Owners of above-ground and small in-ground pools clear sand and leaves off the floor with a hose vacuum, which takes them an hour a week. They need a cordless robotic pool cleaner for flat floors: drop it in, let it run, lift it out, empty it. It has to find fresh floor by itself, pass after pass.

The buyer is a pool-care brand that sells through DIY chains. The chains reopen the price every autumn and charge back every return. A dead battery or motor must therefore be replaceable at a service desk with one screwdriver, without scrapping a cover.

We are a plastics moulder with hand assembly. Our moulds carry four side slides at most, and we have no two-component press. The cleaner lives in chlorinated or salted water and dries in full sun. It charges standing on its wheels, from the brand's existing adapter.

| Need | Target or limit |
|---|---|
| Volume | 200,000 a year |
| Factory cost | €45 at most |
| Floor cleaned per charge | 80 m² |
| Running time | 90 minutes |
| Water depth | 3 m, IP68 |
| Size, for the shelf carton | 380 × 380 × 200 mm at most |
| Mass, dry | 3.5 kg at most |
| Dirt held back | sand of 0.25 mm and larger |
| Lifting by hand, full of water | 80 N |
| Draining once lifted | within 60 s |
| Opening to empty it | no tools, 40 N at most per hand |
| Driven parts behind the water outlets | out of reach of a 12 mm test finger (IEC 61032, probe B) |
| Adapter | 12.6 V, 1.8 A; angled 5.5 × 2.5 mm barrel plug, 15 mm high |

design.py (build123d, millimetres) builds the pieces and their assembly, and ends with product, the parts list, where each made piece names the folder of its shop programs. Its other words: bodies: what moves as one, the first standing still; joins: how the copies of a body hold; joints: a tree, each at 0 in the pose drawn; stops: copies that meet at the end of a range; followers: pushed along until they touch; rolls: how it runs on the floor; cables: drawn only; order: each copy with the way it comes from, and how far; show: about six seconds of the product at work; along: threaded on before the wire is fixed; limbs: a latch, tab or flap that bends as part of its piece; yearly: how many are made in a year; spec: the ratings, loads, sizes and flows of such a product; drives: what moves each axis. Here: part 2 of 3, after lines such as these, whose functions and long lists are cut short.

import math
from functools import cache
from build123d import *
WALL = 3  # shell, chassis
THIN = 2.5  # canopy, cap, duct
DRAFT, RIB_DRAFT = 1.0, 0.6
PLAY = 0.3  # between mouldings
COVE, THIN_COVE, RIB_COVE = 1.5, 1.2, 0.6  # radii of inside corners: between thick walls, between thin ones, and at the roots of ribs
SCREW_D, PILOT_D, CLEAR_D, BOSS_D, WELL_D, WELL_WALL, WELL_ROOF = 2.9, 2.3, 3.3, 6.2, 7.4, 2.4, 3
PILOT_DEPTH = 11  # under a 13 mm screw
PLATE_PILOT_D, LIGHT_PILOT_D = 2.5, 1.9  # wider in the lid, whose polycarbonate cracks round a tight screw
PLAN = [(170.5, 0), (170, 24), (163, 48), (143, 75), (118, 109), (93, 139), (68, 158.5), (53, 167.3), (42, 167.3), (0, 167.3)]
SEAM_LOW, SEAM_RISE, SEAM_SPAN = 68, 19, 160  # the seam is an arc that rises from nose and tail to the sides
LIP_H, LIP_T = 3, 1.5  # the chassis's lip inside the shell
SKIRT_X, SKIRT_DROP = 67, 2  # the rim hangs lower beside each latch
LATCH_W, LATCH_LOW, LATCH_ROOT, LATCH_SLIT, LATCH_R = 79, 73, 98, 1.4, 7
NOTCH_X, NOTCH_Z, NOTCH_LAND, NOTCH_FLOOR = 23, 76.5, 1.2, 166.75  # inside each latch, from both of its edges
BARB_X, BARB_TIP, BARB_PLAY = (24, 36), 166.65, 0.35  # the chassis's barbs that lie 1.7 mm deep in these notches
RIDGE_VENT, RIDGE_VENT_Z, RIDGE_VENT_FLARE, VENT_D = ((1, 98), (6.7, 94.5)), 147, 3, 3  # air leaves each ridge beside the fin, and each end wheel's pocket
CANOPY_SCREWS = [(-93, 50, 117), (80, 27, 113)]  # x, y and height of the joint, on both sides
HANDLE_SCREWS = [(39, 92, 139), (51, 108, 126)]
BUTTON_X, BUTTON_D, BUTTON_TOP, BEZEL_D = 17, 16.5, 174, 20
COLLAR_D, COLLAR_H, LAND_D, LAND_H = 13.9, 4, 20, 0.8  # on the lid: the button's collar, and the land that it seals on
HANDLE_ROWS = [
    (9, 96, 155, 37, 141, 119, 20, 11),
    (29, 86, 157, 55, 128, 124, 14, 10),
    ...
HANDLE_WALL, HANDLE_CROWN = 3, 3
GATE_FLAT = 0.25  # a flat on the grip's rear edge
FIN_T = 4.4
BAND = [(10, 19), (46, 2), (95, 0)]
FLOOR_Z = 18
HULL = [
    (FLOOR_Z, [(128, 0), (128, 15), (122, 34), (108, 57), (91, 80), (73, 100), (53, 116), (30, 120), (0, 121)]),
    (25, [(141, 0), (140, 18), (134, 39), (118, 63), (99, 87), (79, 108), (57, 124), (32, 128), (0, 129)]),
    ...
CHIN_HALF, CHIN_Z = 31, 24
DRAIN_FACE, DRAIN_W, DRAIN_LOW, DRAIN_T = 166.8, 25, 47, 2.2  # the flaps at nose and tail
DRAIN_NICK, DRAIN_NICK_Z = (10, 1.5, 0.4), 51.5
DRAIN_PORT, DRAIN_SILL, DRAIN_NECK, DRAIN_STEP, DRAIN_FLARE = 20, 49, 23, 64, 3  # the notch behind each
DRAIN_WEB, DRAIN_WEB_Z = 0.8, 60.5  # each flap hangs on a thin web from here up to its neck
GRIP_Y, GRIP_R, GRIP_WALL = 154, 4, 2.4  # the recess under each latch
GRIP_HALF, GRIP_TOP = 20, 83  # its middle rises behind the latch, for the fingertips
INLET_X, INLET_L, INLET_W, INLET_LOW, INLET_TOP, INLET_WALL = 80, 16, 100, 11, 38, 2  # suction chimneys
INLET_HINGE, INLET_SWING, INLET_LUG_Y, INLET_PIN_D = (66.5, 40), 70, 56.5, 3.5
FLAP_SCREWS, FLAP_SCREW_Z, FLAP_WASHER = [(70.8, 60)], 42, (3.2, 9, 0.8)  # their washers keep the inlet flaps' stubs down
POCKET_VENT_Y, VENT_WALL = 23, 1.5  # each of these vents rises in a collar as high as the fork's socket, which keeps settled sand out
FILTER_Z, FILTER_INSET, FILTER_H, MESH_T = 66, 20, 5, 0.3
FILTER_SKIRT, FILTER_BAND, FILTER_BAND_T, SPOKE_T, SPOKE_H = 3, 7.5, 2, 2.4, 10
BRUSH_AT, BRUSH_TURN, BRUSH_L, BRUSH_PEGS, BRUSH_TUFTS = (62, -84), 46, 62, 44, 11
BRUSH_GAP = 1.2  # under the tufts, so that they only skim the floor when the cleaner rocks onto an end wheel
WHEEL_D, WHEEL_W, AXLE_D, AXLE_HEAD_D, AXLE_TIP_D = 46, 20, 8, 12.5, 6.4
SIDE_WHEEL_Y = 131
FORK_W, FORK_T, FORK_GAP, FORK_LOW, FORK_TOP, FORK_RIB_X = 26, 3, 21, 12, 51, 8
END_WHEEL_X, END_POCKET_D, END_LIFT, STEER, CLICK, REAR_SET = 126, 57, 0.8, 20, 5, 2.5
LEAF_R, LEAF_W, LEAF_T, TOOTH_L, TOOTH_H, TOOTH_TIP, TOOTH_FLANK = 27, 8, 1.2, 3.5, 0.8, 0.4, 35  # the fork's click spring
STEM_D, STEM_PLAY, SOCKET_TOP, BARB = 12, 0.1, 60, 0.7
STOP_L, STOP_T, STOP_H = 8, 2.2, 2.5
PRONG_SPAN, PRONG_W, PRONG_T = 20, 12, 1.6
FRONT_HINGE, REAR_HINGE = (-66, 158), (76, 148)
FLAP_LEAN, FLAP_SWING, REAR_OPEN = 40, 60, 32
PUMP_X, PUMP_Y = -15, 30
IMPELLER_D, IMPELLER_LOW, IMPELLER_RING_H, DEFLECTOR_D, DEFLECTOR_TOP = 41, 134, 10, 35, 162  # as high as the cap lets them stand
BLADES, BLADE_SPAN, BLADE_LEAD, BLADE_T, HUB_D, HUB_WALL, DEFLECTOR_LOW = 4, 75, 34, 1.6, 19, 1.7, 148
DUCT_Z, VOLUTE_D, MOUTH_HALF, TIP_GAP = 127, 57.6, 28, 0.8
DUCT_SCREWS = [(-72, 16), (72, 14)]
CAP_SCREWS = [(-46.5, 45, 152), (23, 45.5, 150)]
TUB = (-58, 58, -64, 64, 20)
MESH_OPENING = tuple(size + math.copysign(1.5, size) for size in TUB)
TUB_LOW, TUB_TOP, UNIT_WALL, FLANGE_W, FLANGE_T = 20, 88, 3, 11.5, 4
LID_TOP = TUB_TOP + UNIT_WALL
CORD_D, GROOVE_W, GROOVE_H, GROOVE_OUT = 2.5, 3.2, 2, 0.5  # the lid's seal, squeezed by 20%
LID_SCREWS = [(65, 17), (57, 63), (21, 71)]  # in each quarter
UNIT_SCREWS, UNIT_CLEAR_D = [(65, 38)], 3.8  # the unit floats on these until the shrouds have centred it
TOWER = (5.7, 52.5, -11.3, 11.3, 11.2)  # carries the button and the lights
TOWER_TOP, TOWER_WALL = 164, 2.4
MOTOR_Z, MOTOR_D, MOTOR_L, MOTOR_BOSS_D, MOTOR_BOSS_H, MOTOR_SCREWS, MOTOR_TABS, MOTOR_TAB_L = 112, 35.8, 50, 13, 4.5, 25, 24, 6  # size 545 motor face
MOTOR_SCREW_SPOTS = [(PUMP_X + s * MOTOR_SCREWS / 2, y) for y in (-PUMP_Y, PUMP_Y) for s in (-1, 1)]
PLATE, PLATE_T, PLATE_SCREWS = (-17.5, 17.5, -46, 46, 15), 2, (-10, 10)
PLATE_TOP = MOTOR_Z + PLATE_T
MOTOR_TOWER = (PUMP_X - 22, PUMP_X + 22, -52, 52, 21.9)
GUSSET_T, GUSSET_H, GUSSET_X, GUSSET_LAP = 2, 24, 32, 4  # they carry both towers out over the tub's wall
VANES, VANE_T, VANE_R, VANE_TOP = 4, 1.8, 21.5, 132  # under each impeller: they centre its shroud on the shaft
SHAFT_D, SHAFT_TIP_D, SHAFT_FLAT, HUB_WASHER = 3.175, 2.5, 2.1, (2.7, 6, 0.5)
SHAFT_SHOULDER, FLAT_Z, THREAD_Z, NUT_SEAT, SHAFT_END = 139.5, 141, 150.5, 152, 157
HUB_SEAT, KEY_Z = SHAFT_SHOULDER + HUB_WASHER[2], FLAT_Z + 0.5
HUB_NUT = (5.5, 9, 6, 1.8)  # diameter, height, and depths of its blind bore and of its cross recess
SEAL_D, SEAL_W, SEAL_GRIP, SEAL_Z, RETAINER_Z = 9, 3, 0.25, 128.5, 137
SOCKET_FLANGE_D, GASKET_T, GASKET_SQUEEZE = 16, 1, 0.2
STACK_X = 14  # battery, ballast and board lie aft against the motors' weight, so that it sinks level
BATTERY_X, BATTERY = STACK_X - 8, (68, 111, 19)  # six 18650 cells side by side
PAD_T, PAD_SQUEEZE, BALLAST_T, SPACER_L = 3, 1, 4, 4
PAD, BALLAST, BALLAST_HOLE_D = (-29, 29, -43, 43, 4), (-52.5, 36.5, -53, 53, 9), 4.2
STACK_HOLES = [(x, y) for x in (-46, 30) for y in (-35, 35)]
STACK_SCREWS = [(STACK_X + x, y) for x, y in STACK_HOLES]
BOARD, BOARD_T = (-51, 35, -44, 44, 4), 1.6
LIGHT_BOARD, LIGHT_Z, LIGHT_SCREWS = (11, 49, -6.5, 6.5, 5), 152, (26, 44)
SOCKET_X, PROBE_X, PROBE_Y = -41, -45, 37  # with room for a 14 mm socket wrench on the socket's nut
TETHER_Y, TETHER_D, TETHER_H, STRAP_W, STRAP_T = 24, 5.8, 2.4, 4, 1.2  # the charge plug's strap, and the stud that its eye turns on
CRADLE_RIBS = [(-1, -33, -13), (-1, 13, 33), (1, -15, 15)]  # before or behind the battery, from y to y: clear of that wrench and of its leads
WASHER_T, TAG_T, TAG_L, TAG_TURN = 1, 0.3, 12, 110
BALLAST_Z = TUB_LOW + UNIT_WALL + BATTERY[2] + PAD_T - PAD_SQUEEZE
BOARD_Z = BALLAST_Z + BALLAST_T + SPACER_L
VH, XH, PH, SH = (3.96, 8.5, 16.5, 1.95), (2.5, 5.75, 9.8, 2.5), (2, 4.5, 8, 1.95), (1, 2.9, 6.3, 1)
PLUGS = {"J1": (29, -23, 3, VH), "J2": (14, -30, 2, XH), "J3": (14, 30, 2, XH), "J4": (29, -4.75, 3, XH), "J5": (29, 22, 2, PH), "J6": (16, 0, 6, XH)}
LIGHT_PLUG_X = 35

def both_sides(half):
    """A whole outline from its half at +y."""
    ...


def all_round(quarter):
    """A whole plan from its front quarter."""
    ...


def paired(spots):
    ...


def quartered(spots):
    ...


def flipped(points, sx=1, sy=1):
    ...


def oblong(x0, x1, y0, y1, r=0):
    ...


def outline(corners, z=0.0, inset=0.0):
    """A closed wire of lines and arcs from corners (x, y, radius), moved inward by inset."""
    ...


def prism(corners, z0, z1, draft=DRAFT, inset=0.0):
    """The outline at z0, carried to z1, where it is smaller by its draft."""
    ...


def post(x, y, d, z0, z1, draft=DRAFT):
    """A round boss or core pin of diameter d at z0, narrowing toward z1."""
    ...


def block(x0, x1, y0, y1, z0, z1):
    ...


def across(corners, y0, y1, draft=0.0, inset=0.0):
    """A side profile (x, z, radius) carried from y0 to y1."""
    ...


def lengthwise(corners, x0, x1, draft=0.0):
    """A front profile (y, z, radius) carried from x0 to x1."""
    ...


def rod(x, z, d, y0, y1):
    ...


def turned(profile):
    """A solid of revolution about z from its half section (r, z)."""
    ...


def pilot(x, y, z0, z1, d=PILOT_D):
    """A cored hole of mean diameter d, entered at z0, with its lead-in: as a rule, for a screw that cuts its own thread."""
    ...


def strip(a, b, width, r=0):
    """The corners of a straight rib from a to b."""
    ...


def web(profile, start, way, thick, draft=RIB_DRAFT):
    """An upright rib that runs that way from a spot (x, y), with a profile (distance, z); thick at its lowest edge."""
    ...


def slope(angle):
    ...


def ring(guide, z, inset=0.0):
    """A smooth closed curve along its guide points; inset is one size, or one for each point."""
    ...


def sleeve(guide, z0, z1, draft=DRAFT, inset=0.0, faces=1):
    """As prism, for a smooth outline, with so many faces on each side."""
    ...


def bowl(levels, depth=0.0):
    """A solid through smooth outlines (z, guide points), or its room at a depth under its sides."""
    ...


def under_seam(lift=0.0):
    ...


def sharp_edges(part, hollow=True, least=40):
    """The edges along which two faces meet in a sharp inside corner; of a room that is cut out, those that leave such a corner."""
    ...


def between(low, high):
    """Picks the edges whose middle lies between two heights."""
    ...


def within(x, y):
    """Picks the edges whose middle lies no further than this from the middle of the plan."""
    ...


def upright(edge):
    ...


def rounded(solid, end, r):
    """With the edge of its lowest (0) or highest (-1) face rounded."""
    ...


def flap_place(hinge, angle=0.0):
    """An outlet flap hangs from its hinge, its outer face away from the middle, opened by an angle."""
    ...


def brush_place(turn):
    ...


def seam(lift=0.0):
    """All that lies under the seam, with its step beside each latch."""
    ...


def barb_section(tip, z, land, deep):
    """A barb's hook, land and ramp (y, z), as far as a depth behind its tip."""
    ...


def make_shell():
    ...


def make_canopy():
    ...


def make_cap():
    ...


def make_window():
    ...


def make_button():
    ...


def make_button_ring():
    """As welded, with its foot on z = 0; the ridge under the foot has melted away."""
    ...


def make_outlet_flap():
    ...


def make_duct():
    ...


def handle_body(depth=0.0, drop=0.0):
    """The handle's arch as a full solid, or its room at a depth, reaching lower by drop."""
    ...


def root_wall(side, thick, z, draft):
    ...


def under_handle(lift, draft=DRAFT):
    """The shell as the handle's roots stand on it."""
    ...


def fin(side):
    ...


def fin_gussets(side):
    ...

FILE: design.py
def make_handle():
    with BuildPart() as room:
        add(handle_body(HANDLE_WALL, 12))
        add([post(x, y, BOSS_D + 0.6, z, z + 24, -RIB_DRAFT) for x, y, z in paired(HANDLE_SCREWS)] + [root_wall(side, FIN_T - 2.4, 105, -RIB_DRAFT) for side in (1, -1)], mode=Mode.SUBTRACT)
    with BuildPart() as handle:
        add(handle_body())
        add([post(x, y, BOSS_D + 0.6, z, z + 7, -RIB_DRAFT) for x, y, z in paired(HANDLE_SCREWS)] + [fin(1), fin(-1)])
        add(fin_gussets(1) + fin_gussets(-1))
        add(room.part, mode=Mode.SUBTRACT)
        add(under_handle(0.08), mode=Mode.SUBTRACT)
        add(block(HANDLE_ROWS[-1][3] - GATE_FLAT, 170, -40, 40, 150, 180), mode=Mode.SUBTRACT)
        add([pilot(x, y, z, z + PILOT_DEPTH) for x, y, z in paired(HANDLE_SCREWS)], mode=Mode.SUBTRACT)
    return handle.part


# The chassis and what it carries


def drain_recess(way, depth=0.0):
    return prism(oblong(way * DRAIN_FACE, way * 180, -DRAIN_W / 2 - 1.5, DRAIN_W / 2 + 1.5, 1), 75, 30, -RIB_DRAFT, -depth)


def drain_seat(z):
    """How far the recess's floor lies behind its upper edge at a height."""
    return (z - 75) * slope(RIB_DRAFT)


def grip(side, depth=0.0):
    """The recess under a latch, grown by a depth."""
    half, roof, low = LATCH_W / 2, LATCH_LOW + 1, 45
    right = [(half + 0.6, low, 0), (half, roof, GRIP_R), (GRIP_HALF + 0.2, roof, GRIP_R), (GRIP_HALF, GRIP_TOP, GRIP_R)]
    back = prism(oblong(-60, 60, side * (GRIP_Y - depth), side * 200), GRIP_TOP + 5, low + 5, -RIB_DRAFT)
    recess = across(right + flipped(right[::-1], -1), side * 140, side * 180, 0, -depth) & back
    return recess.fillet(THIN_COVE, recess.faces().sort_by(Axis((0, 0, 0), (0, side, 0)))[0].edges().filter_by(between(low + 6, 100)))


def hull(depth):
    return bowl([(FLOOR_Z + depth, all_round(HULL[0][1]))] + [(z, all_round(quarter)) for z, quarter in HULL[1:]], depth)


def chin(depth):
    return prism(oblong(-200, 200, -CHIN_HALF, CHIN_HALF), CHIN_Z + depth, 60, -3, depth)


def end_pocket(way, depth):
    return rounded(post(way * END_WHEEL_X, 0, END_POCKET_D + 2 * depth, FORK_TOP + depth, 10, -DRAFT), -1, THIN_COVE + depth)


def side_pocket(side, depth):
    return rounded(prism(oblong(-27, 27, side * (SIDE_WHEEL_Y - 17), side * (SIDE_WHEEL_Y + 17), 5), FORK_TOP + depth, 10, -DRAFT, -depth), -1, THIN_COVE)


def pocket_foot(way):
    """The cove round the foot of an end wheel's pocket, as far as the filter's rib."""
    room = hull(WALL - 0.2) - end_pocket(way, WALL)
    room = room.fillet(COVE + 0.5, sharp_edges(room, False).filter_by(between(FLOOR_Z, FORK_TOP)))
    return (post(way * END_WHEEL_X, 0, END_POCKET_D + 16, 12, FORK_TOP - 6, 0) & filter_plan(FILTER_Z, 5, 0, 0.6)) - room


@cache
def chassis_body(depth=0.0):
    """The chassis as a full solid, or all within a skin at a depth."""
    with BuildPart() as body:
        add(hull(depth))
        add(chin(depth))
        add(band(depth), mode=Mode.INTERSECT)
        add([pocket(way, depth) for way in (1, -1) for pocket in (end_pocket, side_pocket)], mode=Mode.SUBTRACT)
        add([recess for way in (1, -1) for recess in (drain_recess(way, depth * 0.9), grip(way, depth * GRIP_WALL / WALL))], mode=Mode.SUBTRACT)
    return body.part


def band(depth):
    return Solid.make_loft([ring(all_round(PLAN), z, depth + inset) for z, inset in BAND], ruled=True)


def lip(inset):
    """All that lies within the chassis's lip, at an inset from the plan."""
    return sleeve(all_round(PLAN), 95, 5, RIB_DRAFT, inset)


def filter_plan(z0, z1, draft, inset):
    return sleeve(all_round(PLAN), z0, z1, draft, FILTER_INSET + inset)


def end_place(way, turn=0.0):
    """Of an end fork, whose leaf points to the middle when it runs straight."""
    return Location((way * END_WHEEL_X, 0, 0), (0, 0, 90 + 90 * way + turn))


def tooth(low, grow=0.0):
    """The ridge on an end fork's leaf, from a height up; grown, its groove."""
    top, tip = FORK_TOP + TOOTH_H + grow, TOOTH_TIP / 2
    foot = tip + (top - low) * slope(TOOTH_FLANK)
    return lengthwise([(-foot, low), (foot, low), (tip, top), (-tip, top)], LEAF_R - TOOTH_L - 4 * grow, LEAF_R + 4 * grow)


def click_grooves(way):
    """Blind, in the roof of an end wheel's pocket. The rear ones lie half a click off, so that this wheel always steers."""
    first = -STEER + REAR_SET * (way > 0)
    return [tooth(FORK_TOP - 0.1, 0.08).moved(end_place(way, first + k * CLICK)) for k in range(round(-2 * first / CLICK) + 1)]


def steer_stop():
    """A V-shaped rib under the pocket's roof, which the back of the fork's bridge meets at each end of its range."""
    lean = math.radians(STEER - RIB_DRAFT)
    apex = -FORK_W / 2 / math.cos(lean)
    end = (apex - STOP_L * math.sin(lean), STOP_L * math.cos(lean))
    return prism(both_sides([(apex, 0, 0), (*end, 0), (end[0] - STOP_T, end[1], 0), (apex - STOP_T, 0, 0)]), FORK_TOP + 0.5, FORK_TOP - STOP_H, RIB_DRAFT)


def barb(way, side):
    """Its ramp spreads the latch as the shell is pushed down."""
    return lengthwise(flipped(barb_section(BARB_TIP, NOTCH_Z + BARB_PLAY, NOTCH_LAND / 2, 3.5), side), way * BARB_X[0], way * BARB_X[1])


def inlet_place(way):
    return Location((way * INLET_HINGE[0], 0, INLET_HINGE[1]), (0, 0, 90 - 90 * way))


def inlet(way):
    """The plan of a suction chimney's bore."""
    return oblong(way * (INLET_X - INLET_L / 2), way * (INLET_X + INLET_L / 2), -INLET_W / 2, INLET_W / 2, 3)


def side_socket(side):
    """The plan of the socket that a side fork's prongs snap into."""
    return oblong(-PRONG_SPAN / 2, PRONG_SPAN / 2, side * SIDE_WHEEL_Y - PRONG_W / 2, side * SIDE_WHEEL_Y + PRONG_W / 2, 0.3)


def filter_rib(grow=0.0):
    """The filter lies on it."""
    return filter_plan(FILTER_Z, 17, -RIB_DRAFT, -grow) - filter_plan(FILTER_Z + 1, 16, RIB_DRAFT, 1.5 + grow)


def chassis_room():
    floor, roof, wall = FLOOR_Z + WALL, FORK_TOP + WALL, WALL + PLAY + LIP_T + 0.6
    with BuildPart() as room:
        add(hull(WALL) & lip(wall))
        fillet(sharp_edges(room.part, False, 25).filter_by(between(INLET_TOP, SEAM_LOW + SEAM_RISE)), COVE)
        add([grip(side, GRIP_WALL) for side in (1, -1)], mode=Mode.SUBTRACT)
        fillet(sharp_edges(room.part, False, 25).filter_by(between(INLET_TOP, SEAM_LOW + SEAM_RISE)), THIN_COVE)
        add([filter_rib(), prism(oblong(*TUB), FILTER_Z, 17, -RIB_DRAFT, -3)] + [prism(inlet(way), INLET_TOP, 17, -DRAFT, -INLET_WALL) for way in (1, -1)], mode=Mode.SUBTRACT)
        fillet(sharp_edges(room.part, False).filter_by(between(floor, FILTER_Z - 1)), THIN_COVE)
        add([side_pocket(side, WALL) for side in (1, -1)], mode=Mode.SUBTRACT)
        fillet(sharp_edges(room.part, False).filter_by(between(floor, FORK_TOP - 3)).filter_by(upright, reverse=True), RIB_COVE)
        add([pocket_foot(1), pocket_foot(-1)], mode=Mode.SUBTRACT)
        add((chin(WALL) & band(WALL) & lip(wall + 0.2)) - filter_rib(0.1) - block(-END_WHEEL_X, END_WHEEL_X, -50, 50, 0, 70))
        add([recess for way in (1, -1) for recess in (end_pocket(way, WALL), drain_recess(way, WALL * 0.9))], mode=Mode.SUBTRACT)
        lugs = [prism(oblong(way * 54, way * (INLET_HINGE[0] + 4.3), side * INLET_LUG_Y - 1.2, side * INLET_LUG_Y + 1.2), FLAP_SCREW_Z, 17, -RIB_DRAFT) for way, side in quartered([(1, 1)])]
        sockets = [post(way * END_WHEEL_X, 0, STEM_D + 4.4, SOCKET_TOP, roof - 1, -DRAFT) for way in (1, -1)] + [prism(side_socket(side), SOCKET_TOP, roof - 1, -DRAFT, -2.2) for side in (1, -1)]
        collars = [post(way * END_WHEEL_X, POCKET_VENT_Y, VENT_D + 2 * VENT_WALL, SOCKET_TOP, roof - 1, -DRAFT) for way in (1, -1)]
        add(lugs + sockets + collars, mode=Mode.SUBTRACT)
        add([post(x, y, BOSS_D, FLAP_SCREW_Z, 17, -RIB_DRAFT) for x, y in quartered(FLAP_SCREWS)], mode=Mode.SUBTRACT)
        roots = sharp_edges(room.part, False)
        lug_roots = roots.filter_by(within(INLET_X, TUB[3] + BOSS_D)).filter_by(between(floor, INLET_TOP))
        socket_roots = roots.filter_by(within(END_WHEEL_X + STEM_D, SIDE_WHEEL_Y + PRONG_W)).filter_by(between(roof, roof))
        fillet(lug_roots + socket_roots, RIB_COVE)
    return room.part


def chassis_openings(way):
    """In one half: the chimney's bore, its flap's seats and screw holes, the forks' sockets, vent and click grooves, the drain notch and the brush's holes."""
    (x, z), half = (way * INLET_HINGE[0], INLET_HINGE[1]), INLET_PIN_D / 2 + PLAY / 2
    seat = [(x - half, z - half, half - 0.1), (x + half, z - half, half - 0.1), (x + half + 0.1, z + 4), (x - half - 0.1, z + 4)]
    return [
        prism(inlet(way), INLET_TOP + 1, INLET_LOW - 1, -RIB_DRAFT),
        *[across(seat, side * (INLET_LUG_Y - 2), side * (INLET_LUG_Y + 8)) for side in (1, -1)],
        *[pilot(way * sx, sy, FLAP_SCREW_Z, FLOOR_Z + WALL + 1) for sx, sy in paired(FLAP_SCREWS)],
        post(way * END_WHEEL_X, 0, STEM_D + PLAY, SOCKET_TOP + 1, FORK_TOP - 1, -RIB_DRAFT),
        prism(side_socket(way), SOCKET_TOP + 1, FORK_TOP - 1, -RIB_DRAFT, -0.1),
        post(way * END_WHEEL_X, POCKET_VENT_Y, VENT_D, SOCKET_TOP + 1, FORK_TOP - 1, -RIB_DRAFT),
        *click_grooves(way),
        *[prism(oblong(way * 162, way * 172, -w / 2, w / 2), low, 80, -draft) for w, low, draft in ((DRAIN_PORT, DRAIN_SILL, DRAIN_FLARE), (DRAIN_NECK, DRAIN_STEP, DRAFT))],
        *[post(s * BRUSH_PEGS / 2, 0, 4.2, -1, WALL + 1, 0).moved(brush_place(90 - 90 * way)) for s in (1, -1)],
    ]


def make_chassis():
    floor = FLOOR_Z + WALL
    with BuildPart() as chassis:
        add(chassis_body() & seam())
        add([prism(inlet(way), floor - 1, INLET_LOW, DRAFT, -INLET_WALL - 0.5) for way in (1, -1)])
        fillet(sharp_edges(chassis.part).filter_by(between(FLOOR_Z, FLOOR_Z)), THIN_COVE)
        add([across(oblong(-LATCH_W / 2 - 2.5, LATCH_W / 2 + 2.5, 60, 100), side * 158, side * 175) - lip(WALL + PLAY + 0.4) for side in (1, -1)], mode=Mode.SUBTRACT)
        add(lip(WALL + PLAY + 0.4) & (under_seam(LIP_H) - under_seam(-SKIRT_DROP - 1)))
        add([drain_recess(1), drain_recess(-1)], mode=Mode.SUBTRACT)
        cheeks = [oblong(way * (DRAIN_FACE - 1), way * (DRAIN_FACE + DRAIN_T - DRAIN_WEB), side * (DRAIN_PORT / 2 + 1.2), side * (DRAIN_W / 2 + 2.5)) for way, side in quartered([(1, 1)])]
        add([prism(cheek, SEAM_LOW - 0.2, DRAIN_WEB_Z + PLAY, RIB_DRAFT) for cheek in cheeks])  # a drain flap's web lies on these
        add(lip(WALL) & under_seam(LIP_H) & block(-PLAY - LATCH_W / 2, LATCH_W / 2 + PLAY, -175, 175, LATCH_LOW + 1, 100))  # shuts the gap behind each latch
        add([barb(way, side) for way, side in quartered([(1, 1)])])
        add([grip(1), grip(-1)], mode=Mode.SUBTRACT)
        add(chassis_room(), mode=Mode.SUBTRACT)
        well = prism(oblong(*TUB), FILTER_Z + 1, 16, RIB_DRAFT, -1.5)  # the sealed unit hangs in it
        notches = prism(oblong(TUB[0] - 4, TUB[1] + 4, -VENT_D / 2, VENT_D / 2), FILTER_Z + 1, FILTER_Z - VENT_D, RIB_DRAFT)  # let the well's air out under the mesh
        add([well, notches, *chassis_openings(1), *chassis_openings(-1)], mode=Mode.SUBTRACT)
        add([steer_stop().moved(end_place(way)) for way in (1, -1)])
    return chassis.part


def make_drain_flap():
    """Suction holds it shut. When the cleaner hangs by its handle, 0.2 m of water swing it out on its web and 0.3 L leave each second."""
    top, wall, skin = SEAM_LOW - 0.2, WALL * 0.9 + 0.2, DRAIN_T - DRAIN_WEB
    long, high, deep = DRAIN_NICK
    with BuildPart() as flap:
        with BuildSketch(Plane.YZ.offset(-1)):
            with Locations((0, (DRAIN_LOW + top) / 2)):
                face = Rectangle(DRAIN_W, top - DRAIN_LOW)
            fillet(face.vertices().group_by(Axis.Y)[0], 3)
        extrude(amount=DRAIN_T + 1)
        seat = [(drain_seat(z), z) for z in (DRAIN_LOW - 1, DRAIN_WEB_Z)] + [(skin, DRAIN_WEB_Z), (skin, top + 1), (-2, top + 1), (-2, DRAIN_LOW - 1)]
        add(across(seat, -DRAIN_W, DRAIN_W), mode=Mode.SUBTRACT)
        add(block(-wall, DRAIN_T, -PLAY - DRAIN_NECK / 2, DRAIN_NECK / 2 + PLAY, DRAIN_STEP, top))  # squeezed in its notch
        add(block(-wall - 1.6, -wall, -DRAIN_NECK / 2 - 2, DRAIN_NECK / 2 + 2, DRAIN_STEP, top))
        add(lengthwise(oblong(-long / 2, long / 2, DRAIN_NICK_Z - high / 2, DRAIN_NICK_Z + high / 2, 0.7), DRAIN_T - deep, DRAIN_T + 1), mode=Mode.SUBTRACT)
    return flap.part


def make_inlet_flap():
    """Sinks onto its chimney, so that dirt can't fall back; its stubs along y are its hinge. Two lugs stop it on the well's wall."""
    low, long = INLET_TOP - INLET_HINGE[1], INLET_X + INLET_L / 2 + INLET_WALL + 0.5 - INLET_HINGE[0]
    swing = math.radians(INLET_SWING)
    reach = INLET_HINGE[0] - (TUB[1] + 3 + (FILTER_Z - 52) * math.tan(math.radians(RIB_DRAFT)))
    lug_x = 10
    lug_h = (reach + lug_x * math.cos(swing)) / math.sin(swing)
    with BuildPart() as flap:
        add(prism(oblong(0, long, 1.9 - INLET_LUG_Y, INLET_LUG_Y - 1.9, 1), 0, low, 2))
        add(rod(0, 0, INLET_PIN_D, -INLET_LUG_Y - 6, INLET_LUG_Y + 6))
        add([prism(oblong(lug_x - 0.15, lug_x + 2, y - 8, y + 8), low + 1, lug_h) for y in (-26, 26)])
    return flap.part


def make_brush():
    """A comb of tufts that skim the pool's floor, held by two studs that are pushed through the chassis's floor, which is z = 0."""
    with BuildPart() as brush:
        add(block(-BRUSH_L / 2, BRUSH_L / 2, -2.8, 2.8, -3, 0))
        with GridLocations((BRUSH_L - 6) / (BRUSH_TUFTS - 1), 0, BRUSH_TUFTS, 1):
            add(turned([(0, -2), (2, -2), (1.1, BRUSH_GAP - FLOOR_Z), (0, BRUSH_GAP - FLOOR_Z)]))
        with GridLocations(BRUSH_PEGS, 0, 2, 1):
            add(turned([(0, -1), (2, -1), (2, WALL), (2.8, WALL), (2.8, WALL + 0.6), (1.4, WALL + 3.5), (0, WALL + 3.5)]))
    return brush.part


def make_filter_mesh():
    """Its upper face is z = 0."""
    with BuildPart() as mesh:
        add(filter_plan(-MESH_T, 0, 0, 0.5))
        add(prism(oblong(*MESH_OPENING), -1, 1, 0), mode=Mode.SUBTRACT)
    return mesh.part


def make_filter_frame():
    """Moulded onto the mesh, which lies under z = 0. Its spokes are deep against the pumps' suction."""
    band, top, tub = FILTER_BAND_T, FILTER_H - MESH_T, oblong(*TUB)
    spokes = [((x, y), (x, y * 3)) for x, y in quartered([(24, 60)])] + [((x, y), (x * 3, y)) for x, y in quartered([(56, 22)])] + [((x, y), (x * 3, y * 2.6)) for x, y in quartered([(50, 56)])]
    with BuildPart() as deep:
        add(filter_plan(top - 1, SPOKE_H, 20, FILTER_BAND + 1))
        add(prism(tub, top - 2, SPOKE_H + 1, -20, -FLANGE_W - 1), mode=Mode.SUBTRACT)
        add(block(-200, 200, -200, 200, -2, top - 0.6))
        add(Compound([prism(strip(a, b, SPOKE_T), -2, SPOKE_H + 1) for a, b in spokes]), mode=Mode.INTERSECT)
    with BuildPart() as windows:
        add(filter_plan(SPOKE_H + 1, -1, DRAFT, FILTER_BAND))
        add(prism(tub, SPOKE_H + 1, -1, -DRAFT, -8), mode=Mode.SUBTRACT)
        add(filter_plan(band, SPOKE_H + 1, -DRAFT, -0.3) - prism(tub, band - 1, SPOKE_H + 2, DRAFT, -10))
    with BuildPart() as frame:
        add(filter_plan(-FILTER_SKIRT - MESH_T, top, DRAFT, -2.4))
        add(windows.part, mode=Mode.SUBTRACT)
        add(deep.part & (filter_plan(0, SPOKE_H + 1, 0, -1) - prism(tub, -1, SPOKE_H + 2, 0, -7)))
        add(filter_plan(0, -FILTER_SKIRT - 1, -DRAFT, -PLAY), mode=Mode.SUBTRACT)
        add(prism(tub, band, top + 1, -DRAFT, -6.2) - prism(tub, band - 1, top + 2, DRAFT, -2.2), mode=Mode.SUBTRACT)
        add(prism(tub, -1, top + 1, -3, -0.1), mode=Mode.SUBTRACT)
    return frame.part


def make_wheel():
    r, half, hub = WHEEL_D / 2, WHEEL_W / 2, AXLE_D / 2 + PLAY / 2
    side = [(hub, 0), (hub + 0.1, half - 0.4), (hub + 0.5, half), (hub + 2.2, half), (hub + 2.4, 1.2), (r - 2.7, 1.2), (r - 2.4, half), (r - 1, half), (r - 0.2, half - 0.8), (r, 0)]
    with BuildPart() as wheel:
        add(turned(side + [(a, -b) for a, b in side[-2:0:-1]]))
        with PolarLocations(0, 6):
            add([prism(oblong(hub + 1, r - 1.5, -0.9, 0.9), 0, way * (half - 2.5)) for way in (1, -1)])
        with PolarLocations(14, 6, 30):
            Cylinder(3.5, 4, mode=Mode.SUBTRACT)
    return wheel.part


def make_axle():
    """Its head lies on z = 0; the split tip snaps out behind the fork's far leg."""
    r, tip, journal, grip = AXLE_D / 2, AXLE_TIP_D / 2, FORK_GAP + FORK_T - 0.6, FORK_GAP + 2 * FORK_T + PLAY
    with BuildPart() as axle:
        add(turned([(0, 2.4), (AXLE_HEAD_D / 2 - 0.6, 2.1), (AXLE_HEAD_D / 2, 1.5), (AXLE_HEAD_D / 2, 0.05), (r, 0), (r, 0.4 - journal), (tip, -journal), (tip, -grip), (tip + 0.6, -grip - 0.02), (tip + 0.6, -grip - 0.5), (tip - 0.6, -grip - 2.6), (0, -grip - 2.7)]))
        add([across(oblong(-1.2, 1.2, z0, z1, 0.5), 0, way * 7, -DRAFT) for z0, z1 in ((-12, -1), (-grip - 4, -14.5)) for way in (1, -1)], mode=Mode.SUBTRACT)
        add([block(-a, a, -b, b, 1.5, 3) for a, b in ((4.8, 0.55), (0.55, 4.8))], mode=Mode.SUBTRACT)  # the cross in its head
        add([block(-6, 6, way * (tip - 0.4), way * 6, -grip - 3, -grip) for way in (1, -1)], mode=Mode.SUBTRACT)
    return axle.part


def fork_gap():
    """The room between a fork's legs."""
    return prism(oblong(-30, 30, -FORK_GAP / 2, FORK_GAP / 2), FORK_TOP - FORK_T, FORK_LOW - 4, -0.5, 0.2)

def fork_legs(z):
    """A fork's bridge and legs, with the axle at a height."""
    half, outer = FORK_W / 2, FORK_GAP / 2 + FORK_T
    with BuildPart() as legs:
        add([across([(-half, FORK_TOP), (-half, FORK_LOW, 8), (half, FORK_LOW, 8), (half, FORK_TOP)], 0, way * outer, RIB_DRAFT) for way in (1, -1)])
        add([across(oblong(s * FORK_RIB_X - 0.9, s * FORK_RIB_X + 0.9, 30, FORK_TOP - 0.5, 0.5), way * (outer - 1), way * (outer + 1.6), 3) for s in (1, -1) for way in (1, -1)])
        add([fork_gap(), rod(0, z, AXLE_D + 0.1, 0, 20), rod(0, z, AXLE_TIP_D + 0.1, -20, 0)], mode=Mode.SUBTRACT)
    return legs.part


def make_side_fork():
    out, top = PRONG_SPAN / 2, SOCKET_TOP + PLAY
    prong = [(out - PRONG_T, FORK_TOP - 1), (out, FORK_TOP - 1), (out, top), (out + BARB, top), (out + BARB, top + 0.6), (out - 0.6, top + 3.5), (out - PRONG_T, top + 3.5)]
    with BuildPart() as fork:
        add(fork_legs(WHEEL_D / 2))
        add([across(flipped(prong, s), 0, way * PRONG_W / 2, RIB_DRAFT) for s in (1, -1) for way in (1, -1)])
        add([across(oblong(-1.2, 1.2, FORK_TOP - 1, SOCKET_TOP - 1, 0.8), 0, way * PRONG_W / 2, RIB_DRAFT) for way in (1, -1)])
    return fork.part


def make_end_fork():
    """The tooth on its leaf holds the setting."""
    r, top, leaf = STEM_D / 2, SOCKET_TOP + STEM_PLAY, FORK_TOP - PLAY
    with BuildPart() as fork:
        add(fork_legs(WHEEL_D / 2 + END_LIFT))
        add(turned([(0, FORK_TOP - 1), (r, FORK_TOP - 1), (r, top), (r + BARB, top + 0.02), (r + BARB, top + 0.6), (r - 0.8, top + 3.4), (0, top + 3.4)]))
        add([across(oblong(-3.6, 3.6, FORK_TOP + 0.5, top + 6, 1.5), 0, way * 8, -DRAFT) for way in (1, -1)], mode=Mode.SUBTRACT)
        add([block(-8, 8, way * (r - 1.2), way * 8, top, top + 4) for way in (1, -1)], mode=Mode.SUBTRACT)
        add([across(oblong(FORK_W / 2 - 1, LEAF_R + 0.2, leaf - LEAF_T, leaf), 0, way * LEAF_W / 2, RIB_DRAFT) for way in (1, -1)])
        add(tooth(leaf - 0.2))
    return fork.part


# The sealed unit


def make_tub():
    floor, tub = TUB_LOW + UNIT_WALL, oblong(*TUB)
    with BuildPart() as body:
        add(prism(tub, TUB_TOP, TUB_LOW))
        fillet(body.edges().group_by(Axis.Z)[0], 4)
        add(prism(tub, TUB_TOP, TUB_TOP - FLANGE_T, DRAFT, -FLANGE_W))
        add(prism(tub, TUB_TOP, FILTER_Z + FILTER_H, DRAFT, -1.3))  # this step lies on the filter's inner rim
        add([post(x, y, BOSS_D, FILTER_Z + FILTER_H, TUB_TOP - 1, -RIB_DRAFT) for x, y in quartered(LID_SCREWS)])
        add(prism(tub, TUB_TOP, floor, DRAFT, UNIT_WALL), mode=Mode.SUBTRACT)
        fillet(body.faces().filter_by(Plane.XY).filter_by_position(Axis.Z, floor - 0.1, floor + 0.1).edges(), 1)
        add(prism(tub, TUB_TOP, TUB_TOP - GROOVE_H, 0, -GROOVE_OUT - GROOVE_W / 2) - prism(tub, TUB_TOP + 1, TUB_TOP - 3, 0, GROOVE_W / 2 - GROOVE_OUT), mode=Mode.SUBTRACT)
        add([post(x, y, BOSS_D, BALLAST_Z, floor - 1, -RIB_DRAFT) for x, y in STACK_SCREWS])
        long, wide, _ = BATTERY
        for way, y0, y1 in CRADLE_RIBS:
            x = BATTERY_X + way * (long / 2 + PLAY + 1.1)
            add(prism(oblong(x - 1.1, x + 1.1, y0, y1), floor - 1, floor + 12))
        for way in (1, -1):
            add([prism(oblong(x - 1, x + 1, way * (wide / 2 + PLAY), way * (TUB[3] - 2.5)), floor - 1, floor + 12) for x in (BATTERY_X - 20, BATTERY_X + 20)])
        add([pilot(x, y, BALLAST_Z, floor) for x, y in STACK_SCREWS] + [pilot(x, y, TUB_TOP, TUB_TOP - 15) for x, y in quartered(LID_SCREWS)], mode=Mode.SUBTRACT)
        add([post(x, y, UNIT_CLEAR_D, TUB_TOP + 1, TUB_TOP - FLANGE_T - 1, 0) for x, y in quartered(UNIT_SCREWS)], mode=Mode.SUBTRACT)
        add([post(x, y, TETHER_D, TUB_LOW - TETHER_H, TUB_LOW + 1, -DRAFT) for x, y in ((SOCKET_X, TETHER_Y), (0, 0))])  # the strap's stud, and the sprue's pad
        add(post(SOCKET_X, TETHER_Y, BOSS_D + 0.6, floor - 1, floor + 6.5))
        add(pilot(SOCKET_X, TETHER_Y, TUB_LOW - TETHER_H, floor + 4.2), mode=Mode.SUBTRACT)  # blind
        add([post(PROBE_X, y, 3.2, TUB_LOW - 1, floor + 1, 0) for y in (-PROBE_Y, PROBE_Y)], mode=Mode.SUBTRACT)
        add(post(SOCKET_X, 0, 12.2, TUB_LOW - 1, floor + 1, 0) & block(-60, 0, -5.6, 5.6, 0, 40), mode=Mode.SUBTRACT)  # M12 panel socket with flats
    return body.part


def make_lid_seal():
    path = outline(oblong(*TUB), 0, -GROOVE_OUT)
    with BuildPart() as seal:
        with BuildSketch(Plane(path @ 0, z_dir=path % 0)) as cord:
            Circle(CORD_D / 2)
        sweep(cord.sketch, path)
    return seal.part


@cache
def lid_body(share=0.0):
    """The lid's towers as a full solid; at a share of 1, their room."""
    wall = TOWER_WALL * (1 - share)
    with BuildPart() as body:
        for plan, top, thick in ((TOWER, TOWER_TOP, TOWER_WALL), (MOTOR_TOWER, PLATE_TOP + UNIT_WALL, UNIT_WALL)):
            tower = prism(oblong(*plan), top - share * thick, TUB_TOP - share, -DRAFT, share * thick)
            add(rounded(tower, -1, THIN_COVE) if share == 1 else tower)
        add([post(PUMP_X, y, MOTOR_BOSS_D + 0.2 + 3.6 * (1 - share), PLATE_TOP - 1, SEAL_Z - share * 1.8, RIB_DRAFT) for y in (-PUMP_Y, PUMP_Y)])
        add([post(x, y, 6.6 + 2 * wall, PLATE_TOP - 1, PLATE_TOP + 2.8 + wall) for x, y in MOTOR_SCREW_SPOTS])  # over the screws' heads
    return body.part


def lid_gussets():
    """From the towers' walls down to the flange. They keep the shafts upright under 3 m of water."""
    (fore, aft, _, end, _), lap = MOTOR_TOWER, GUSSET_LAP
    runs = [((fore + 1, y), (TUB[0] - lap, y)) for y in (-PUMP_Y, 0, PUMP_Y)]
    for side in (1, -1):
        runs += [((aft - 1, side * PUMP_Y), (TUB[1] + lap, side * PUMP_Y)), ((PUMP_X, side * (end - 1)), (PUMP_X, side * (TUB[3] + lap))), ((GUSSET_X, side * (TOWER[3] - 1)), (GUSSET_X, side * (TUB[3] + lap)))]
    low, top = LID_TOP - 1, LID_TOP + GUSSET_H
    profile = lambda long: [(0, low), (long, low), (long - 0.2, LID_TOP + 3), (3, top), (0, top)]
    return [web(profile(math.dist(a, b)), a, (b[0] - a[0], b[1] - a[1]), GUSSET_T) for a, b in runs]


def make_lid():
    tub, roof = oblong(*TUB), PLATE_TOP + UNIT_WALL
    vane = [(6, roof - 1), (VANE_R, roof - 1), (VANE_R - 0.15, VANE_TOP - 1.5), (VANE_R - 1.5, VANE_TOP), (6, VANE_TOP)]
    with BuildPart() as lid:
        add(prism(tub, TUB_TOP, LID_TOP, DRAFT, -FLANGE_W))
        add(prism(tub, TUB_TOP + 1, TUB_TOP - 2.5, 5, UNIT_WALL + 0.15) - prism(tub, TUB_TOP + 2, TUB_TOP - 3, -DRAFT, UNIT_WALL + 2.2))  # spigot
        add(lid_body())
        fillet(sharp_edges(lid.part).filter_by(between(LID_TOP, roof - 1)), THIN_COVE)
        add(lid_gussets())
        fillet(sharp_edges(lid.part).filter_by(between(LID_TOP, roof - 1)), RIB_COVE)
        add([post(PUMP_X, y, SEAL_D + 4.6, RETAINER_Z, SEAL_Z - 1, -DRAFT) for y in (-PUMP_Y, PUMP_Y)])
        add([web(vane, (PUMP_X, y), Vector(1, 1).rotate(Axis.Z, 360 * k / VANES), VANE_T) for y in (-PUMP_Y, PUMP_Y) for k in range(VANES)])
        add([post(PUMP_X + x, 0, BOSS_D + 0.6, roof - 1, PLATE_TOP + 10.5) for x in PLATE_SCREWS])
        add(lid_body(1), mode=Mode.SUBTRACT)
        add([pilot(PUMP_X + x, 0, PLATE_TOP, PLATE_TOP + 8.4, PLATE_PILOT_D) for x in PLATE_SCREWS], mode=Mode.SUBTRACT)
        add([post(x, 0, 4.6, LIGHT_Z + BOARD_T, TOWER_TOP - 1, -DRAFT) for x in LIGHT_SCREWS])
        add([pilot(x, 0, LIGHT_Z + BOARD_T, TOWER_TOP - 1.8, LIGHT_PILOT_D) for x in LIGHT_SCREWS], mode=Mode.SUBTRACT)
        add([post(BUTTON_X, 0, d, TOWER_TOP, TOWER_TOP + high) for d, high in ((LAND_D, LAND_H), (COLLAR_D, COLLAR_H))])
        add(post(BUTTON_X, 0, COLLAR_D - 3.6, TOWER_TOP - 3, TOWER_TOP + COLLAR_H + 1, -DRAFT), mode=Mode.SUBTRACT)
        for y in (-PUMP_Y, PUMP_Y):
            add([pilot(PUMP_X, y, RETAINER_Z, SEAL_Z, SEAL_D), post(PUMP_X, y, SHAFT_D + 1, SEAL_Z - 3, SEAL_Z + 1, 0)], mode=Mode.SUBTRACT)
        add([post(x, y, d, TUB_TOP - 1, LID_TOP + 1, 0) for d, spots in ((CLEAR_D, LID_SCREWS), (UNIT_CLEAR_D, UNIT_SCREWS)) for x, y in quartered(spots)], mode=Mode.SUBTRACT)
    return lid.part


def plate_holes():
    """x, y and diameter."""
    bosses = [(0, y, MOTOR_BOSS_D + 0.1) for y in (-PUMP_Y, PUMP_Y)]
    return bosses + [(x, y, CLEAR_D) for x, y in quartered([(MOTOR_SCREWS / 2, PUMP_Y)]) + [(x, 0) for x in PLATE_SCREWS]]


def make_motor_plate():
    with BuildPart() as plate:
        add(prism(oblong(*PLATE), 0, PLATE_T, 0))
        for x, y, d in plate_holes():
            with Locations((x, y)):
                Hole(d / 2)
    return plate.part


def make_seal_retainer():
    """Two barbed rings hold it in the seals' bore."""
    r, deep = SEAL_D / 2, RETAINER_Z - SEAL_Z - 2 * SEAL_W
    rings = [point for z in (-deep, 1 - deep) for point in ((r - 0.1, z), (r + 0.25, z + 0.6), (r + 0.25, z + 0.85))]
    with BuildPart() as retainer:
        add(turned([(2.1, -deep), *rings, (r, 2 - deep), (r, 0), (6.8, 0), (6.7, 1.2), (2.1, 1.2)]))
    return retainer.part


def screw_band(start, end, z0, z1, section):
    """The section (r, z) carried round from one angle to another, while it climbs from z0 to z1."""
    steps = [(start + (end - start) * k / 6, z0 + (z1 - z0) * k / 6) for k in range(7)]
    return Solid.make_loft([Wire.make_polygon([Vector(r, 0, z + up).rotate(Axis.Z, angle) for r, up in section]) for angle, z in steps])


def blade_heights():
    """Of a blade's trailing and leading edge."""
    middle, rise = IMPELLER_LOW + IMPELLER_RING_H / 2, BLADE_LEAD * BLADE_SPAN / 360
    return middle + rise / 2, middle - rise / 2


def key(z0, z1):
    """The flat in a hub's bore, which the shaft drives."""
    return block(SHAFT_FLAT - SHAFT_TIP_D / 2 + 0.06, 2, -2, 2, z0, z1)


def make_impeller():
    """A propeller in a ring, turning anticlockwise from above. Its hub is a bell that keeps sand off the seals."""
    r, hub, bore = IMPELLER_D / 2, HUB_D / 2, SHAFT_TIP_D / 2 + 0.06
    low, top, bell, seat = IMPELLER_LOW, IMPELLER_LOW + IMPELLER_RING_H, hub - HUB_WALL, HUB_SEAT
    with BuildPart() as impeller:
        add(turned([(bore, seat), (bell - 0.1, seat), (bell, low), (hub, low), (hub, top), (bell, top), (bell - 0.1, seat + 2), (3.6, seat + 2), (3.5, DEFLECTOR_LOW), (bore, DEFLECTOR_LOW)]))
        add(turned([(r - 1.8, low), (r - 0.2, low), (r, top), (r - 1.8, top)]))
        with PolarLocations(0, BLADES):
            add(screw_band(0, BLADE_SPAN, *blade_heights(), [corner[:2] for corner in oblong(hub - 1, r - 1, -BLADE_T / 2, BLADE_T / 2)]))
        add(key(KEY_Z, DEFLECTOR_LOW))
    return impeller.part


def make_deflector():
    """Keyed like the impeller and clamped with it, at 0.2 N m on the nut; it turns the rising water out into the duct."""
    disc, top, bore = DEFLECTOR_D / 2, DEFLECTOR_TOP, SHAFT_TIP_D / 2 + 0.06
    with BuildPart() as deflector:
        add(turned([(bore, DEFLECTOR_LOW), (3.5, DEFLECTOR_LOW), (6.6, NUT_SEAT - 1), (6.9, top - 5), (10, top - 2.6), (disc, top - 1.8), (disc, top), (9.4, top - 0.6), (5, top - 4), (4.9, NUT_SEAT), (bore, NUT_SEAT)]))
        add(key(DEFLECTOR_LOW, NUT_SEAT))
    return deflector.part


def make_ballast():
    with BuildPart() as plate:
        add(prism(oblong(*BALLAST), 0, BALLAST_T, 0))
        with Locations(*STACK_HOLES):
            Hole(BALLAST_HOLE_D / 2)
    return plate.part


def make_battery_pad():
    with BuildPart() as pad:
        add(prism(oblong(*PAD), 0, PAD_T, 0))
    return pad.part


def make_main_board():
    with BuildPart() as board:
        add(prism(oblong(*BOARD), 0, BOARD_T, 0))
        with Locations(*STACK_HOLES):
            Hole(1.6)
        with Locations(PLUGS["J1"][:2]), GridLocations(0, VH[0], 1, PLUGS["J1"][2]):
            Hole(0.85)
    return board.part


def make_light_board():
    with BuildPart() as board:
        add(prism(oblong(*LIGHT_BOARD), 0, BOARD_T, 0))
        with Locations(*[(x, 0) for x in LIGHT_SCREWS]):
            Hole(1.35)
    return board.part


def make_charge_plug():
    """Squeezed into the barrel socket's 6.3 mm mouth and stretched over its flange, whose face is z = 0."""
    skirt = SOCKET_FLANGE_D / 2 - 0.2
    with BuildPart() as plug:
        add(turned([(0, -1.8), (skirt + 1.7, -1.8), (skirt + 1.7, 1.8), (skirt, 1.8), (skirt, 0), (3.5, 0), (3.5, 4.3), (2.9, 5), (1.4, 5), (1.4, 0), (0, 0)]))
        add(prism(oblong(6, 16, -4, 4, 3), -1.8, -0.2, 0))
        add([block(-STRAP_W / 2, STRAP_W / 2, skirt + 0.5, TETHER_Y, 1.8 - STRAP_T, 1.8), post(0, TETHER_Y, 2 * TETHER_D, 1.8 - STRAP_T, 1.8, 0)])
        add(post(0, TETHER_Y, TETHER_D + PLAY, -2, 2, 0), mode=Mode.SUBTRACT)
    return plug.part


# Bought parts


def make_motor():
    with BuildPart() as motor:
        add(post(0, 0, MOTOR_D, 0, 7 - MOTOR_L, 0))
        fillet(motor.edges().group_by(Axis.Z)[-1], 0.9)
        add([post(0, 0, MOTOR_D - 1, 7 - MOTOR_L, -MOTOR_L, 0), post(0, 0, MOTOR_BOSS_D, -MOTOR_L - 3, MOTOR_BOSS_H, 0)])
        add([block(-1.8, 1.8, y - 0.2, y + 0.2, -MOTOR_L, -MOTOR_L - MOTOR_TAB_L) for y in (-MOTOR_TABS / 2, MOTOR_TABS / 2)])
        add([post(0, 0, SHAFT_D + 0.04, MOTOR_BOSS_H, -MOTOR_L, 0), *(post(s * MOTOR_SCREWS / 2, 0, 3, 0, -3.5, 0) for s in (1, -1))], mode=Mode.SUBTRACT)
    return motor.part


def make_motor_shaft():
    with BuildPart() as shaft:
        add([post(0, 0, SHAFT_D, 0.1 - MOTOR_L, SHAFT_SHOULDER - MOTOR_Z, 0), post(0, 0, SHAFT_TIP_D, 0, SHAFT_END - MOTOR_Z, 0)])
        chamfer(shaft.edges().group_by(Axis.Z)[-1], 0.3)
        add(block(SHAFT_FLAT - SHAFT_TIP_D / 2, 3, -3, 3, FLAT_Z - MOTOR_Z, 50), mode=Mode.SUBTRACT)
    return shaft.part


def make_shaft_seal():
    r, out = SHAFT_D / 2, (SEAL_D + SEAL_GRIP) / 2
    with BuildPart() as seal:
        add(turned([(r + 0.7, 0), (out - 0.2, 0), (out, 0.3), (out, SEAL_W), (out - 0.8, SEAL_W), (out - 0.8, 0.9), (r + 1.2, 0.9), (r + 1.1, 2.8), (r + 0.5, 2.8), (r, 2.2), (r + 0.6, 0.9)]))
    return seal.part


def make_battery():
    long, wide, high = BATTERY
    with BuildPart() as pack:
        with BuildSketch(Plane.YZ):
            with Locations((0, high / 2)):
                SlotOverall(wide, high)
        extrude(amount=long / 2, both=True)
    return pack.part


def make_screw(d, length, head_d, head_h):
    with BuildPart() as screw:
        add(turned([(0, -length), (d / 2 - 0.4, -length), (d / 2, 0.5 - length), (d / 2, 0), (head_d / 2, 0), (head_d / 2, head_h * 0.5), (head_d * 0.32, head_h), (0, head_h)]))
        add([block(-a, a, -b, b, head_h * 0.4, head_h) for a, b in ((d * 0.45, d * 0.12), (d * 0.12, d * 0.45))], mode=Mode.SUBTRACT)
    return screw.part


def make_washer(bore, d, t):
    with BuildPart() as washer:
        add(turned([(bore / 2, 0), (d / 2, 0), (d / 2, t), (bore / 2, t)]))
    return washer.part


def make_nut(bore, flats, high):
    with BuildPart() as nut:
        with BuildSketch():
            RegularPolygon(flats / 2, 6, major_radius=False)
            Circle(bore / 2, mode=Mode.SUBTRACT)
        extrude(amount=high)
    return nut.part


def make_hub_nut():
    """A cap nut for the screws' own driver; its blind bore ends over the shaft, under the cross."""
    d, high, deep, cross = HUB_NUT
    with BuildPart() as nut:
        add(turned([(0, deep), (SHAFT_TIP_D / 2, deep), (SHAFT_TIP_D / 2, 0), (d / 2, 0), (d / 2, high - 0.4), (d / 2 - 0.4, high), (0, high)]))
        add([block(-a, a, -b, b, high - cross, high) for a, b in ((SCREW_D * 0.45, SCREW_D * 0.12), (SCREW_D * 0.12, SCREW_D * 0.45))], mode=Mode.SUBTRACT)
    return nut.part


def make_solder_tag():
    with BuildPart() as tag:
        add([post(0, 0, 5.5, 0, TAG_T, 0), block(0, TAG_L, -1.5, 1.5, 0, TAG_T)])
        Hole(1.6)
    return tag.part


def make_charge_socket():
    """Barrel socket for an angled 5.5 x 2.5 plug, 15 mm high at most; its flange seats on z = 0 from below."""
    with BuildPart() as socket:
        add(post(0, 0, 12, 0, 14, 0) & block(-7, 7, -5.5, 5.5, 0, 14))
        add([post(0, 0, SOCKET_FLANGE_D, -2, 0, 0), *(block(-1.1, 1.1, y - 0.2, y + 0.2, 14, 18.5) for y in (-3, 3))])
        add(post(0, 0, 6.3, -2, 8, 0) - post(0, 0, 2.45, -1, 8, 0), mode=Mode.SUBTRACT)
    return socket.part


def make_board_plug(pins, series):
    """A keyed header with its plug pushed in."""
    pitch, deep, high, end = series
    half = (pins - 1) * pitch / 2 + end
    with BuildPart() as plug:
        add([block(-deep / 2, deep / 2, -half, half, 0, high * 0.7), block(-deep * 0.36, deep * 0.36, 0.4 - half, half - 0.4, 0, high)])
        add([block(deep * 0.3, deep, y - 0.4, y + 0.4, high * 0.3, high * 0.7) for y in (end - half, half - end)], mode=Mode.SUBTRACT)
    return plug.part


def plug_place(name):
    return Pos(STACK_X + PLUGS[name][0], PLUGS[name][1], BOARD_Z + BOARD_T)


DOWN = Rotation(180, 0, 0)  # a screw that is driven from below
PUMPS = (-PUMP_Y, PUMP_Y)
FORKS = [Location((0, -SIDE_WHEEL_Y, 0), (0, 0, 180)), Pos(0, SIDE_WHEEL_Y, 0), end_place(-1), end_place(1, REAR_SET)]
HUBS = [fork * Location((0, 0, WHEEL_D / 2 + lift), (-90, 0, 0)) for fork, lift in zip(FORKS, (0, 0, END_LIFT, END_LIFT))]  # z runs along the axle to its head
FLOOR_TOP, SOCKET_Z = TUB_LOW + UNIT_WALL, TUB_LOW - GASKET_T + GASKET_SQUEEZE

if __name__ == "__main__":
    outlet_flap, inlet_flap, drain_flap, brush = make_outlet_flap(), make_inlet_flap(), make_drain_flap(), make_brush()
    wheel, axle, side_fork, end_fork = make_wheel(), make_axle(), make_side_fork(), make_end_fork()
    motor, shaft, shaft_seal, retainer, impeller = make_motor(), make_motor_shaft(), make_shaft_seal(), make_seal_retainer(), make_impeller()
    stub, short, medium, long, small = *(make_screw(SCREW_D, length, 5.5, 2.4) for length in (9.5, 13, 16, 19)), make_screw(2.2, 9.5, 4.2, 1.8)
    motor_screw, probe, washer, spacer = make_screw(3, 5, 5.6, 2.4), make_screw(3, 10, 5.6, 2.4), make_washer(3.6, 7.5, WASHER_T), make_washer(3.2, 6, SPACER_L)
    deflector, flap_washer, lock_nut, tag, pump_plug = make_deflector(), make_washer(*FLAP_WASHER), make_nut(3, 5.5, 4), make_solder_tag(), make_board_plug(*PLUGS["J2"][2:])
    hub_washer, hub_nut = make_washer(*HUB_WASHER), make_hub_nut()
    assembly = Compound(children=[
        Location() * make_shell(),  # Upper shell-1
        Location() * make_canopy(),  # Canopy-1
        Location() * make_cap(),  # Cap-1
        Location() * make_window(),  # Light window-1
        Pos(BUTTON_X, 0, 0) * make_button(),  # Button-1
        Pos(BUTTON_X, 0, TOWER_TOP) * make_button_ring(),  # Button ring-1
        Location() * make_duct(),  # Duct-1
        Location() * make_handle(),  # Handle-1
        flap_place(FRONT_HINGE) * outlet_flap,  # Outlet flap-1
        flap_place(REAR_HINGE, REAR_OPEN) * outlet_flap,  # Outlet flap-2
        *[Pos(x, y, DUCT_Z + THIN) * short for x, y in paired(DUCT_SCREWS)],  # Duct screw
        *[Pos(x, y, z - WELL_ROOF) * DOWN * short for x, y, z in paired(CAP_SCREWS)],  # Cap screw
        *[Pos(x, y, z - WELL_ROOF) * DOWN * short for x, y, z in paired(CANOPY_SCREWS)],  # Canopy screw
        *[Pos(x, y, z - WELL_ROOF) * DOWN * short for x, y, z in paired(HANDLE_SCREWS)],  # Handle screw
        Location() * make_chassis(),  # Chassis-1
        *[Pos(way * DRAIN_FACE, 0, 0) * Rotation(0, 0, 90 - 90 * way) * drain_flap for way in (-1, 1)],  # Drain flap
        *[inlet_place(way) * inlet_flap for way in (-1, 1)],  # Inlet flap
        *[Pos(x, y, FLAP_SCREW_Z) * flap_washer for x, y in quartered(FLAP_SCREWS)],  # Flap washer
        *[Pos(x, y, FLAP_SCREW_Z + FLAP_WASHER[2]) * short for x, y in quartered(FLAP_SCREWS)],  # Flap screw
        *[brush_place(turn) * brush for turn in (0, 180)],  # Brush
        Pos(0, 0, FILTER_Z + MESH_T) * make_filter_frame(),  # Filter frame-1
        Pos(0, 0, FILTER_Z + MESH_T) * make_filter_mesh(),  # Filter mesh-1
        *[place * side_fork for place in FORKS[:2]],  # Side fork
        *[place * end_fork for place in FORKS[2:]],  # End fork
        *[hub * wheel for hub in HUBS],  # Wheel
        *[hub * Pos(0, 0, FORK_GAP / 2 + FORK_T) * axle for hub in HUBS],  # Axle
        Location() * make_tub(),  # Tub-1
        Location() * make_lid(),  # Lid-1
        Pos(0, 0, TUB_TOP - GROOVE_H / 2) * make_lid_seal(),  # Lid seal-1
        *[Pos(x, y, LID_TOP) * medium for x, y in quartered(LID_SCREWS)],  # Lid screw
        *[Pos(x, y, TUB_TOP - FLANGE_T) * DOWN * medium for x, y in quartered(UNIT_SCREWS)],  # Unit screw
        *[Pos(PUMP_X, y, MOTOR_Z) * motor for y in PUMPS],  # Motor
        *[Pos(PUMP_X, y, MOTOR_Z) * shaft for y in PUMPS],  # Motor shaft
        Pos(PUMP_X, 0, MOTOR_Z) * make_motor_plate(),  # Motor plate-1
        *[Pos(x, y, PLATE_TOP) * motor_screw for x, y in MOTOR_SCREW_SPOTS],  # Motor screw
        *[Pos(PUMP_X + x, 0, MOTOR_Z) * DOWN * stub for x in PLATE_SCREWS],  # Plate screw
        *[Pos(PUMP_X, y, SEAL_Z + k * SEAL_W) * shaft_seal for y in PUMPS for k in range(2)],  # Shaft seal
        *[Pos(PUMP_X, y, RETAINER_Z) * retainer for y in PUMPS],  # Seal retainer
        *[Pos(PUMP_X, y, 0) * impeller for y in PUMPS],  # Impeller
        *[Pos(PUMP_X, y, 0) * deflector for y in PUMPS],  # Deflector
        *[Pos(PUMP_X, y, z) * hub_washer for z in (SHAFT_SHOULDER, NUT_SEAT) for y in PUMPS],  # Hub washer
        *[Pos(PUMP_X, y, NUT_SEAT + HUB_WASHER[2]) * hub_nut for y in PUMPS],  # Impeller nut
        Pos(BATTERY_X, 0, FLOOR_TOP) * make_battery(),  # Battery-1
        Pos(BATTERY_X, 0, BALLAST_Z - PAD_T) * make_battery_pad(),  # Battery pad-1
        Pos(STACK_X, 0, BALLAST_Z) * make_ballast(),  # Ballast plate-1
        *[Pos(x, y, BALLAST_Z + BALLAST_T) * spacer for x, y in STACK_SCREWS],  # Spacer
        Pos(STACK_X, 0, BOARD_Z) * make_main_board(),  # Main board-1
        *[Pos(x, y, BOARD_Z + BOARD_T) * long for x, y in STACK_SCREWS],  # Board screw
        plug_place("J1") * make_board_plug(*PLUGS["J1"][2:]),  # Battery plug-1
        *[plug_place(name) * pump_plug for name in ("J2", "J3")],  # Lead plug
        plug_place("J4") * make_board_plug(*PLUGS["J4"][2:]),  # Charger lead plug-1
        plug_place("J5") * make_board_plug(*PLUGS["J5"][2:]),  # Probe lead plug-1
        plug_place("J6") * make_board_plug(*PLUGS["J6"][2:]),  # Ribbon plug-1
        Pos(0, 0, LIGHT_Z) * make_light_board(),  # Light board-1
        Pos(LIGHT_PLUG_X, 0, LIGHT_Z) * DOWN * make_board_plug(6, SH),  # Light plug-1
        *[Pos(x, 0, LIGHT_Z) * DOWN * small for x in LIGHT_SCREWS],  # Light screw
        Pos(SOCKET_X, 0, SOCKET_Z) * make_charge_socket(),  # Charge socket-1
        Pos(SOCKET_X, 0, SOCKET_Z - GASKET_SQUEEZE / 2) * make_washer(12, SOCKET_FLANGE_D, GASKET_T),  # Socket gasket-1
        Pos(SOCKET_X, 0, FLOOR_TOP) * make_nut(12, 14, 3),  # Socket nut-1
        Pos(SOCKET_X, 0, SOCKET_Z - 2) * make_charge_plug(),  # Charge plug-1
        Pos(SOCKET_X, TETHER_Y, TUB_LOW - TETHER_H) * DOWN * flap_washer,  # Tether washer-1
        Pos(SOCKET_X, TETHER_Y, TUB_LOW - TETHER_H - FLAP_WASHER[2]) * DOWN * stub,  # Tether screw-1
        *[Pos(PROBE_X, y, TUB_LOW - WASHER_T) * DOWN * probe for y in (-PROBE_Y, PROBE_Y)],  # Water probe
        *[Pos(PROBE_X, y, TUB_LOW - WASHER_T) * washer for y in (-PROBE_Y, PROBE_Y)],  # Sealing washer
        *[Location((PROBE_X, y, FLOOR_TOP), (0, 0, math.copysign(TAG_TURN, y))) * tag for y in (-PROBE_Y, PROBE_Y)],  # Solder tag
        *[Pos(PROBE_X, y, FLOOR_TOP + TAG_T) * lock_nut for y in (-PROBE_Y, PROBE_Y)],  # Probe nut
    ])


def copies(name, count, first=1):
    return [f"{name}-{k}" for k in range(first, first + count)]


def put(names, way=None, travel=None, **more):
    return {"put": [names] if isinstance(names, str) else names, **({"from": way, "travel": travel} if way else {}), **more}


def made(folder, material, finish, **more):
    return {"folder": folder, "material": material, "finish": finish, **more}


def hinge(name, on, at, axis, **more):
    return {"name": name, "type": "hinge", "on": on, "moves": name, "at": at, "axis": axis, **more}


def lead(d, colour, *points):
    """A wire inside the sealed unit, through points given with the way it runs there."""
    return {"d": d, "finish": f"{colour} plastic", "through": [["frame", list(at), list(way)] for at, way in points]}


def pin(plug, number):
    x, y, pins, (pitch, _, high, _) = PLUGS[plug]
    return (STACK_X + x, y + (number - (pins + 1) / 2) * pitch, BOARD_Z + BOARD_T + high)


def motor_lead(y, plug, number):
    """With a loop, so that the lid can be lifted to reach the plug."""
    tab, end = (PUMP_X + 1.8, y + (number - 1.5) * MOTOR_TABS, MOTOR_Z - MOTOR_L - 4), pin(plug, number)
    loop = y + math.copysign(3, y) + (number - 1.5) * 4
    return lead(1.6, ("red", "black")[number - 1], (tab, AFT), ((PUMP_X + 19, tab[1], 70), UP), ((PUMP_X + 33, loop, 84), AFT), ((46, loop, 84), AFT), ((51, loop, 79), LOW), ((46, loop, 74), FORE), ((end[0] + 9, end[1], 74), FORE), (end, LOW))
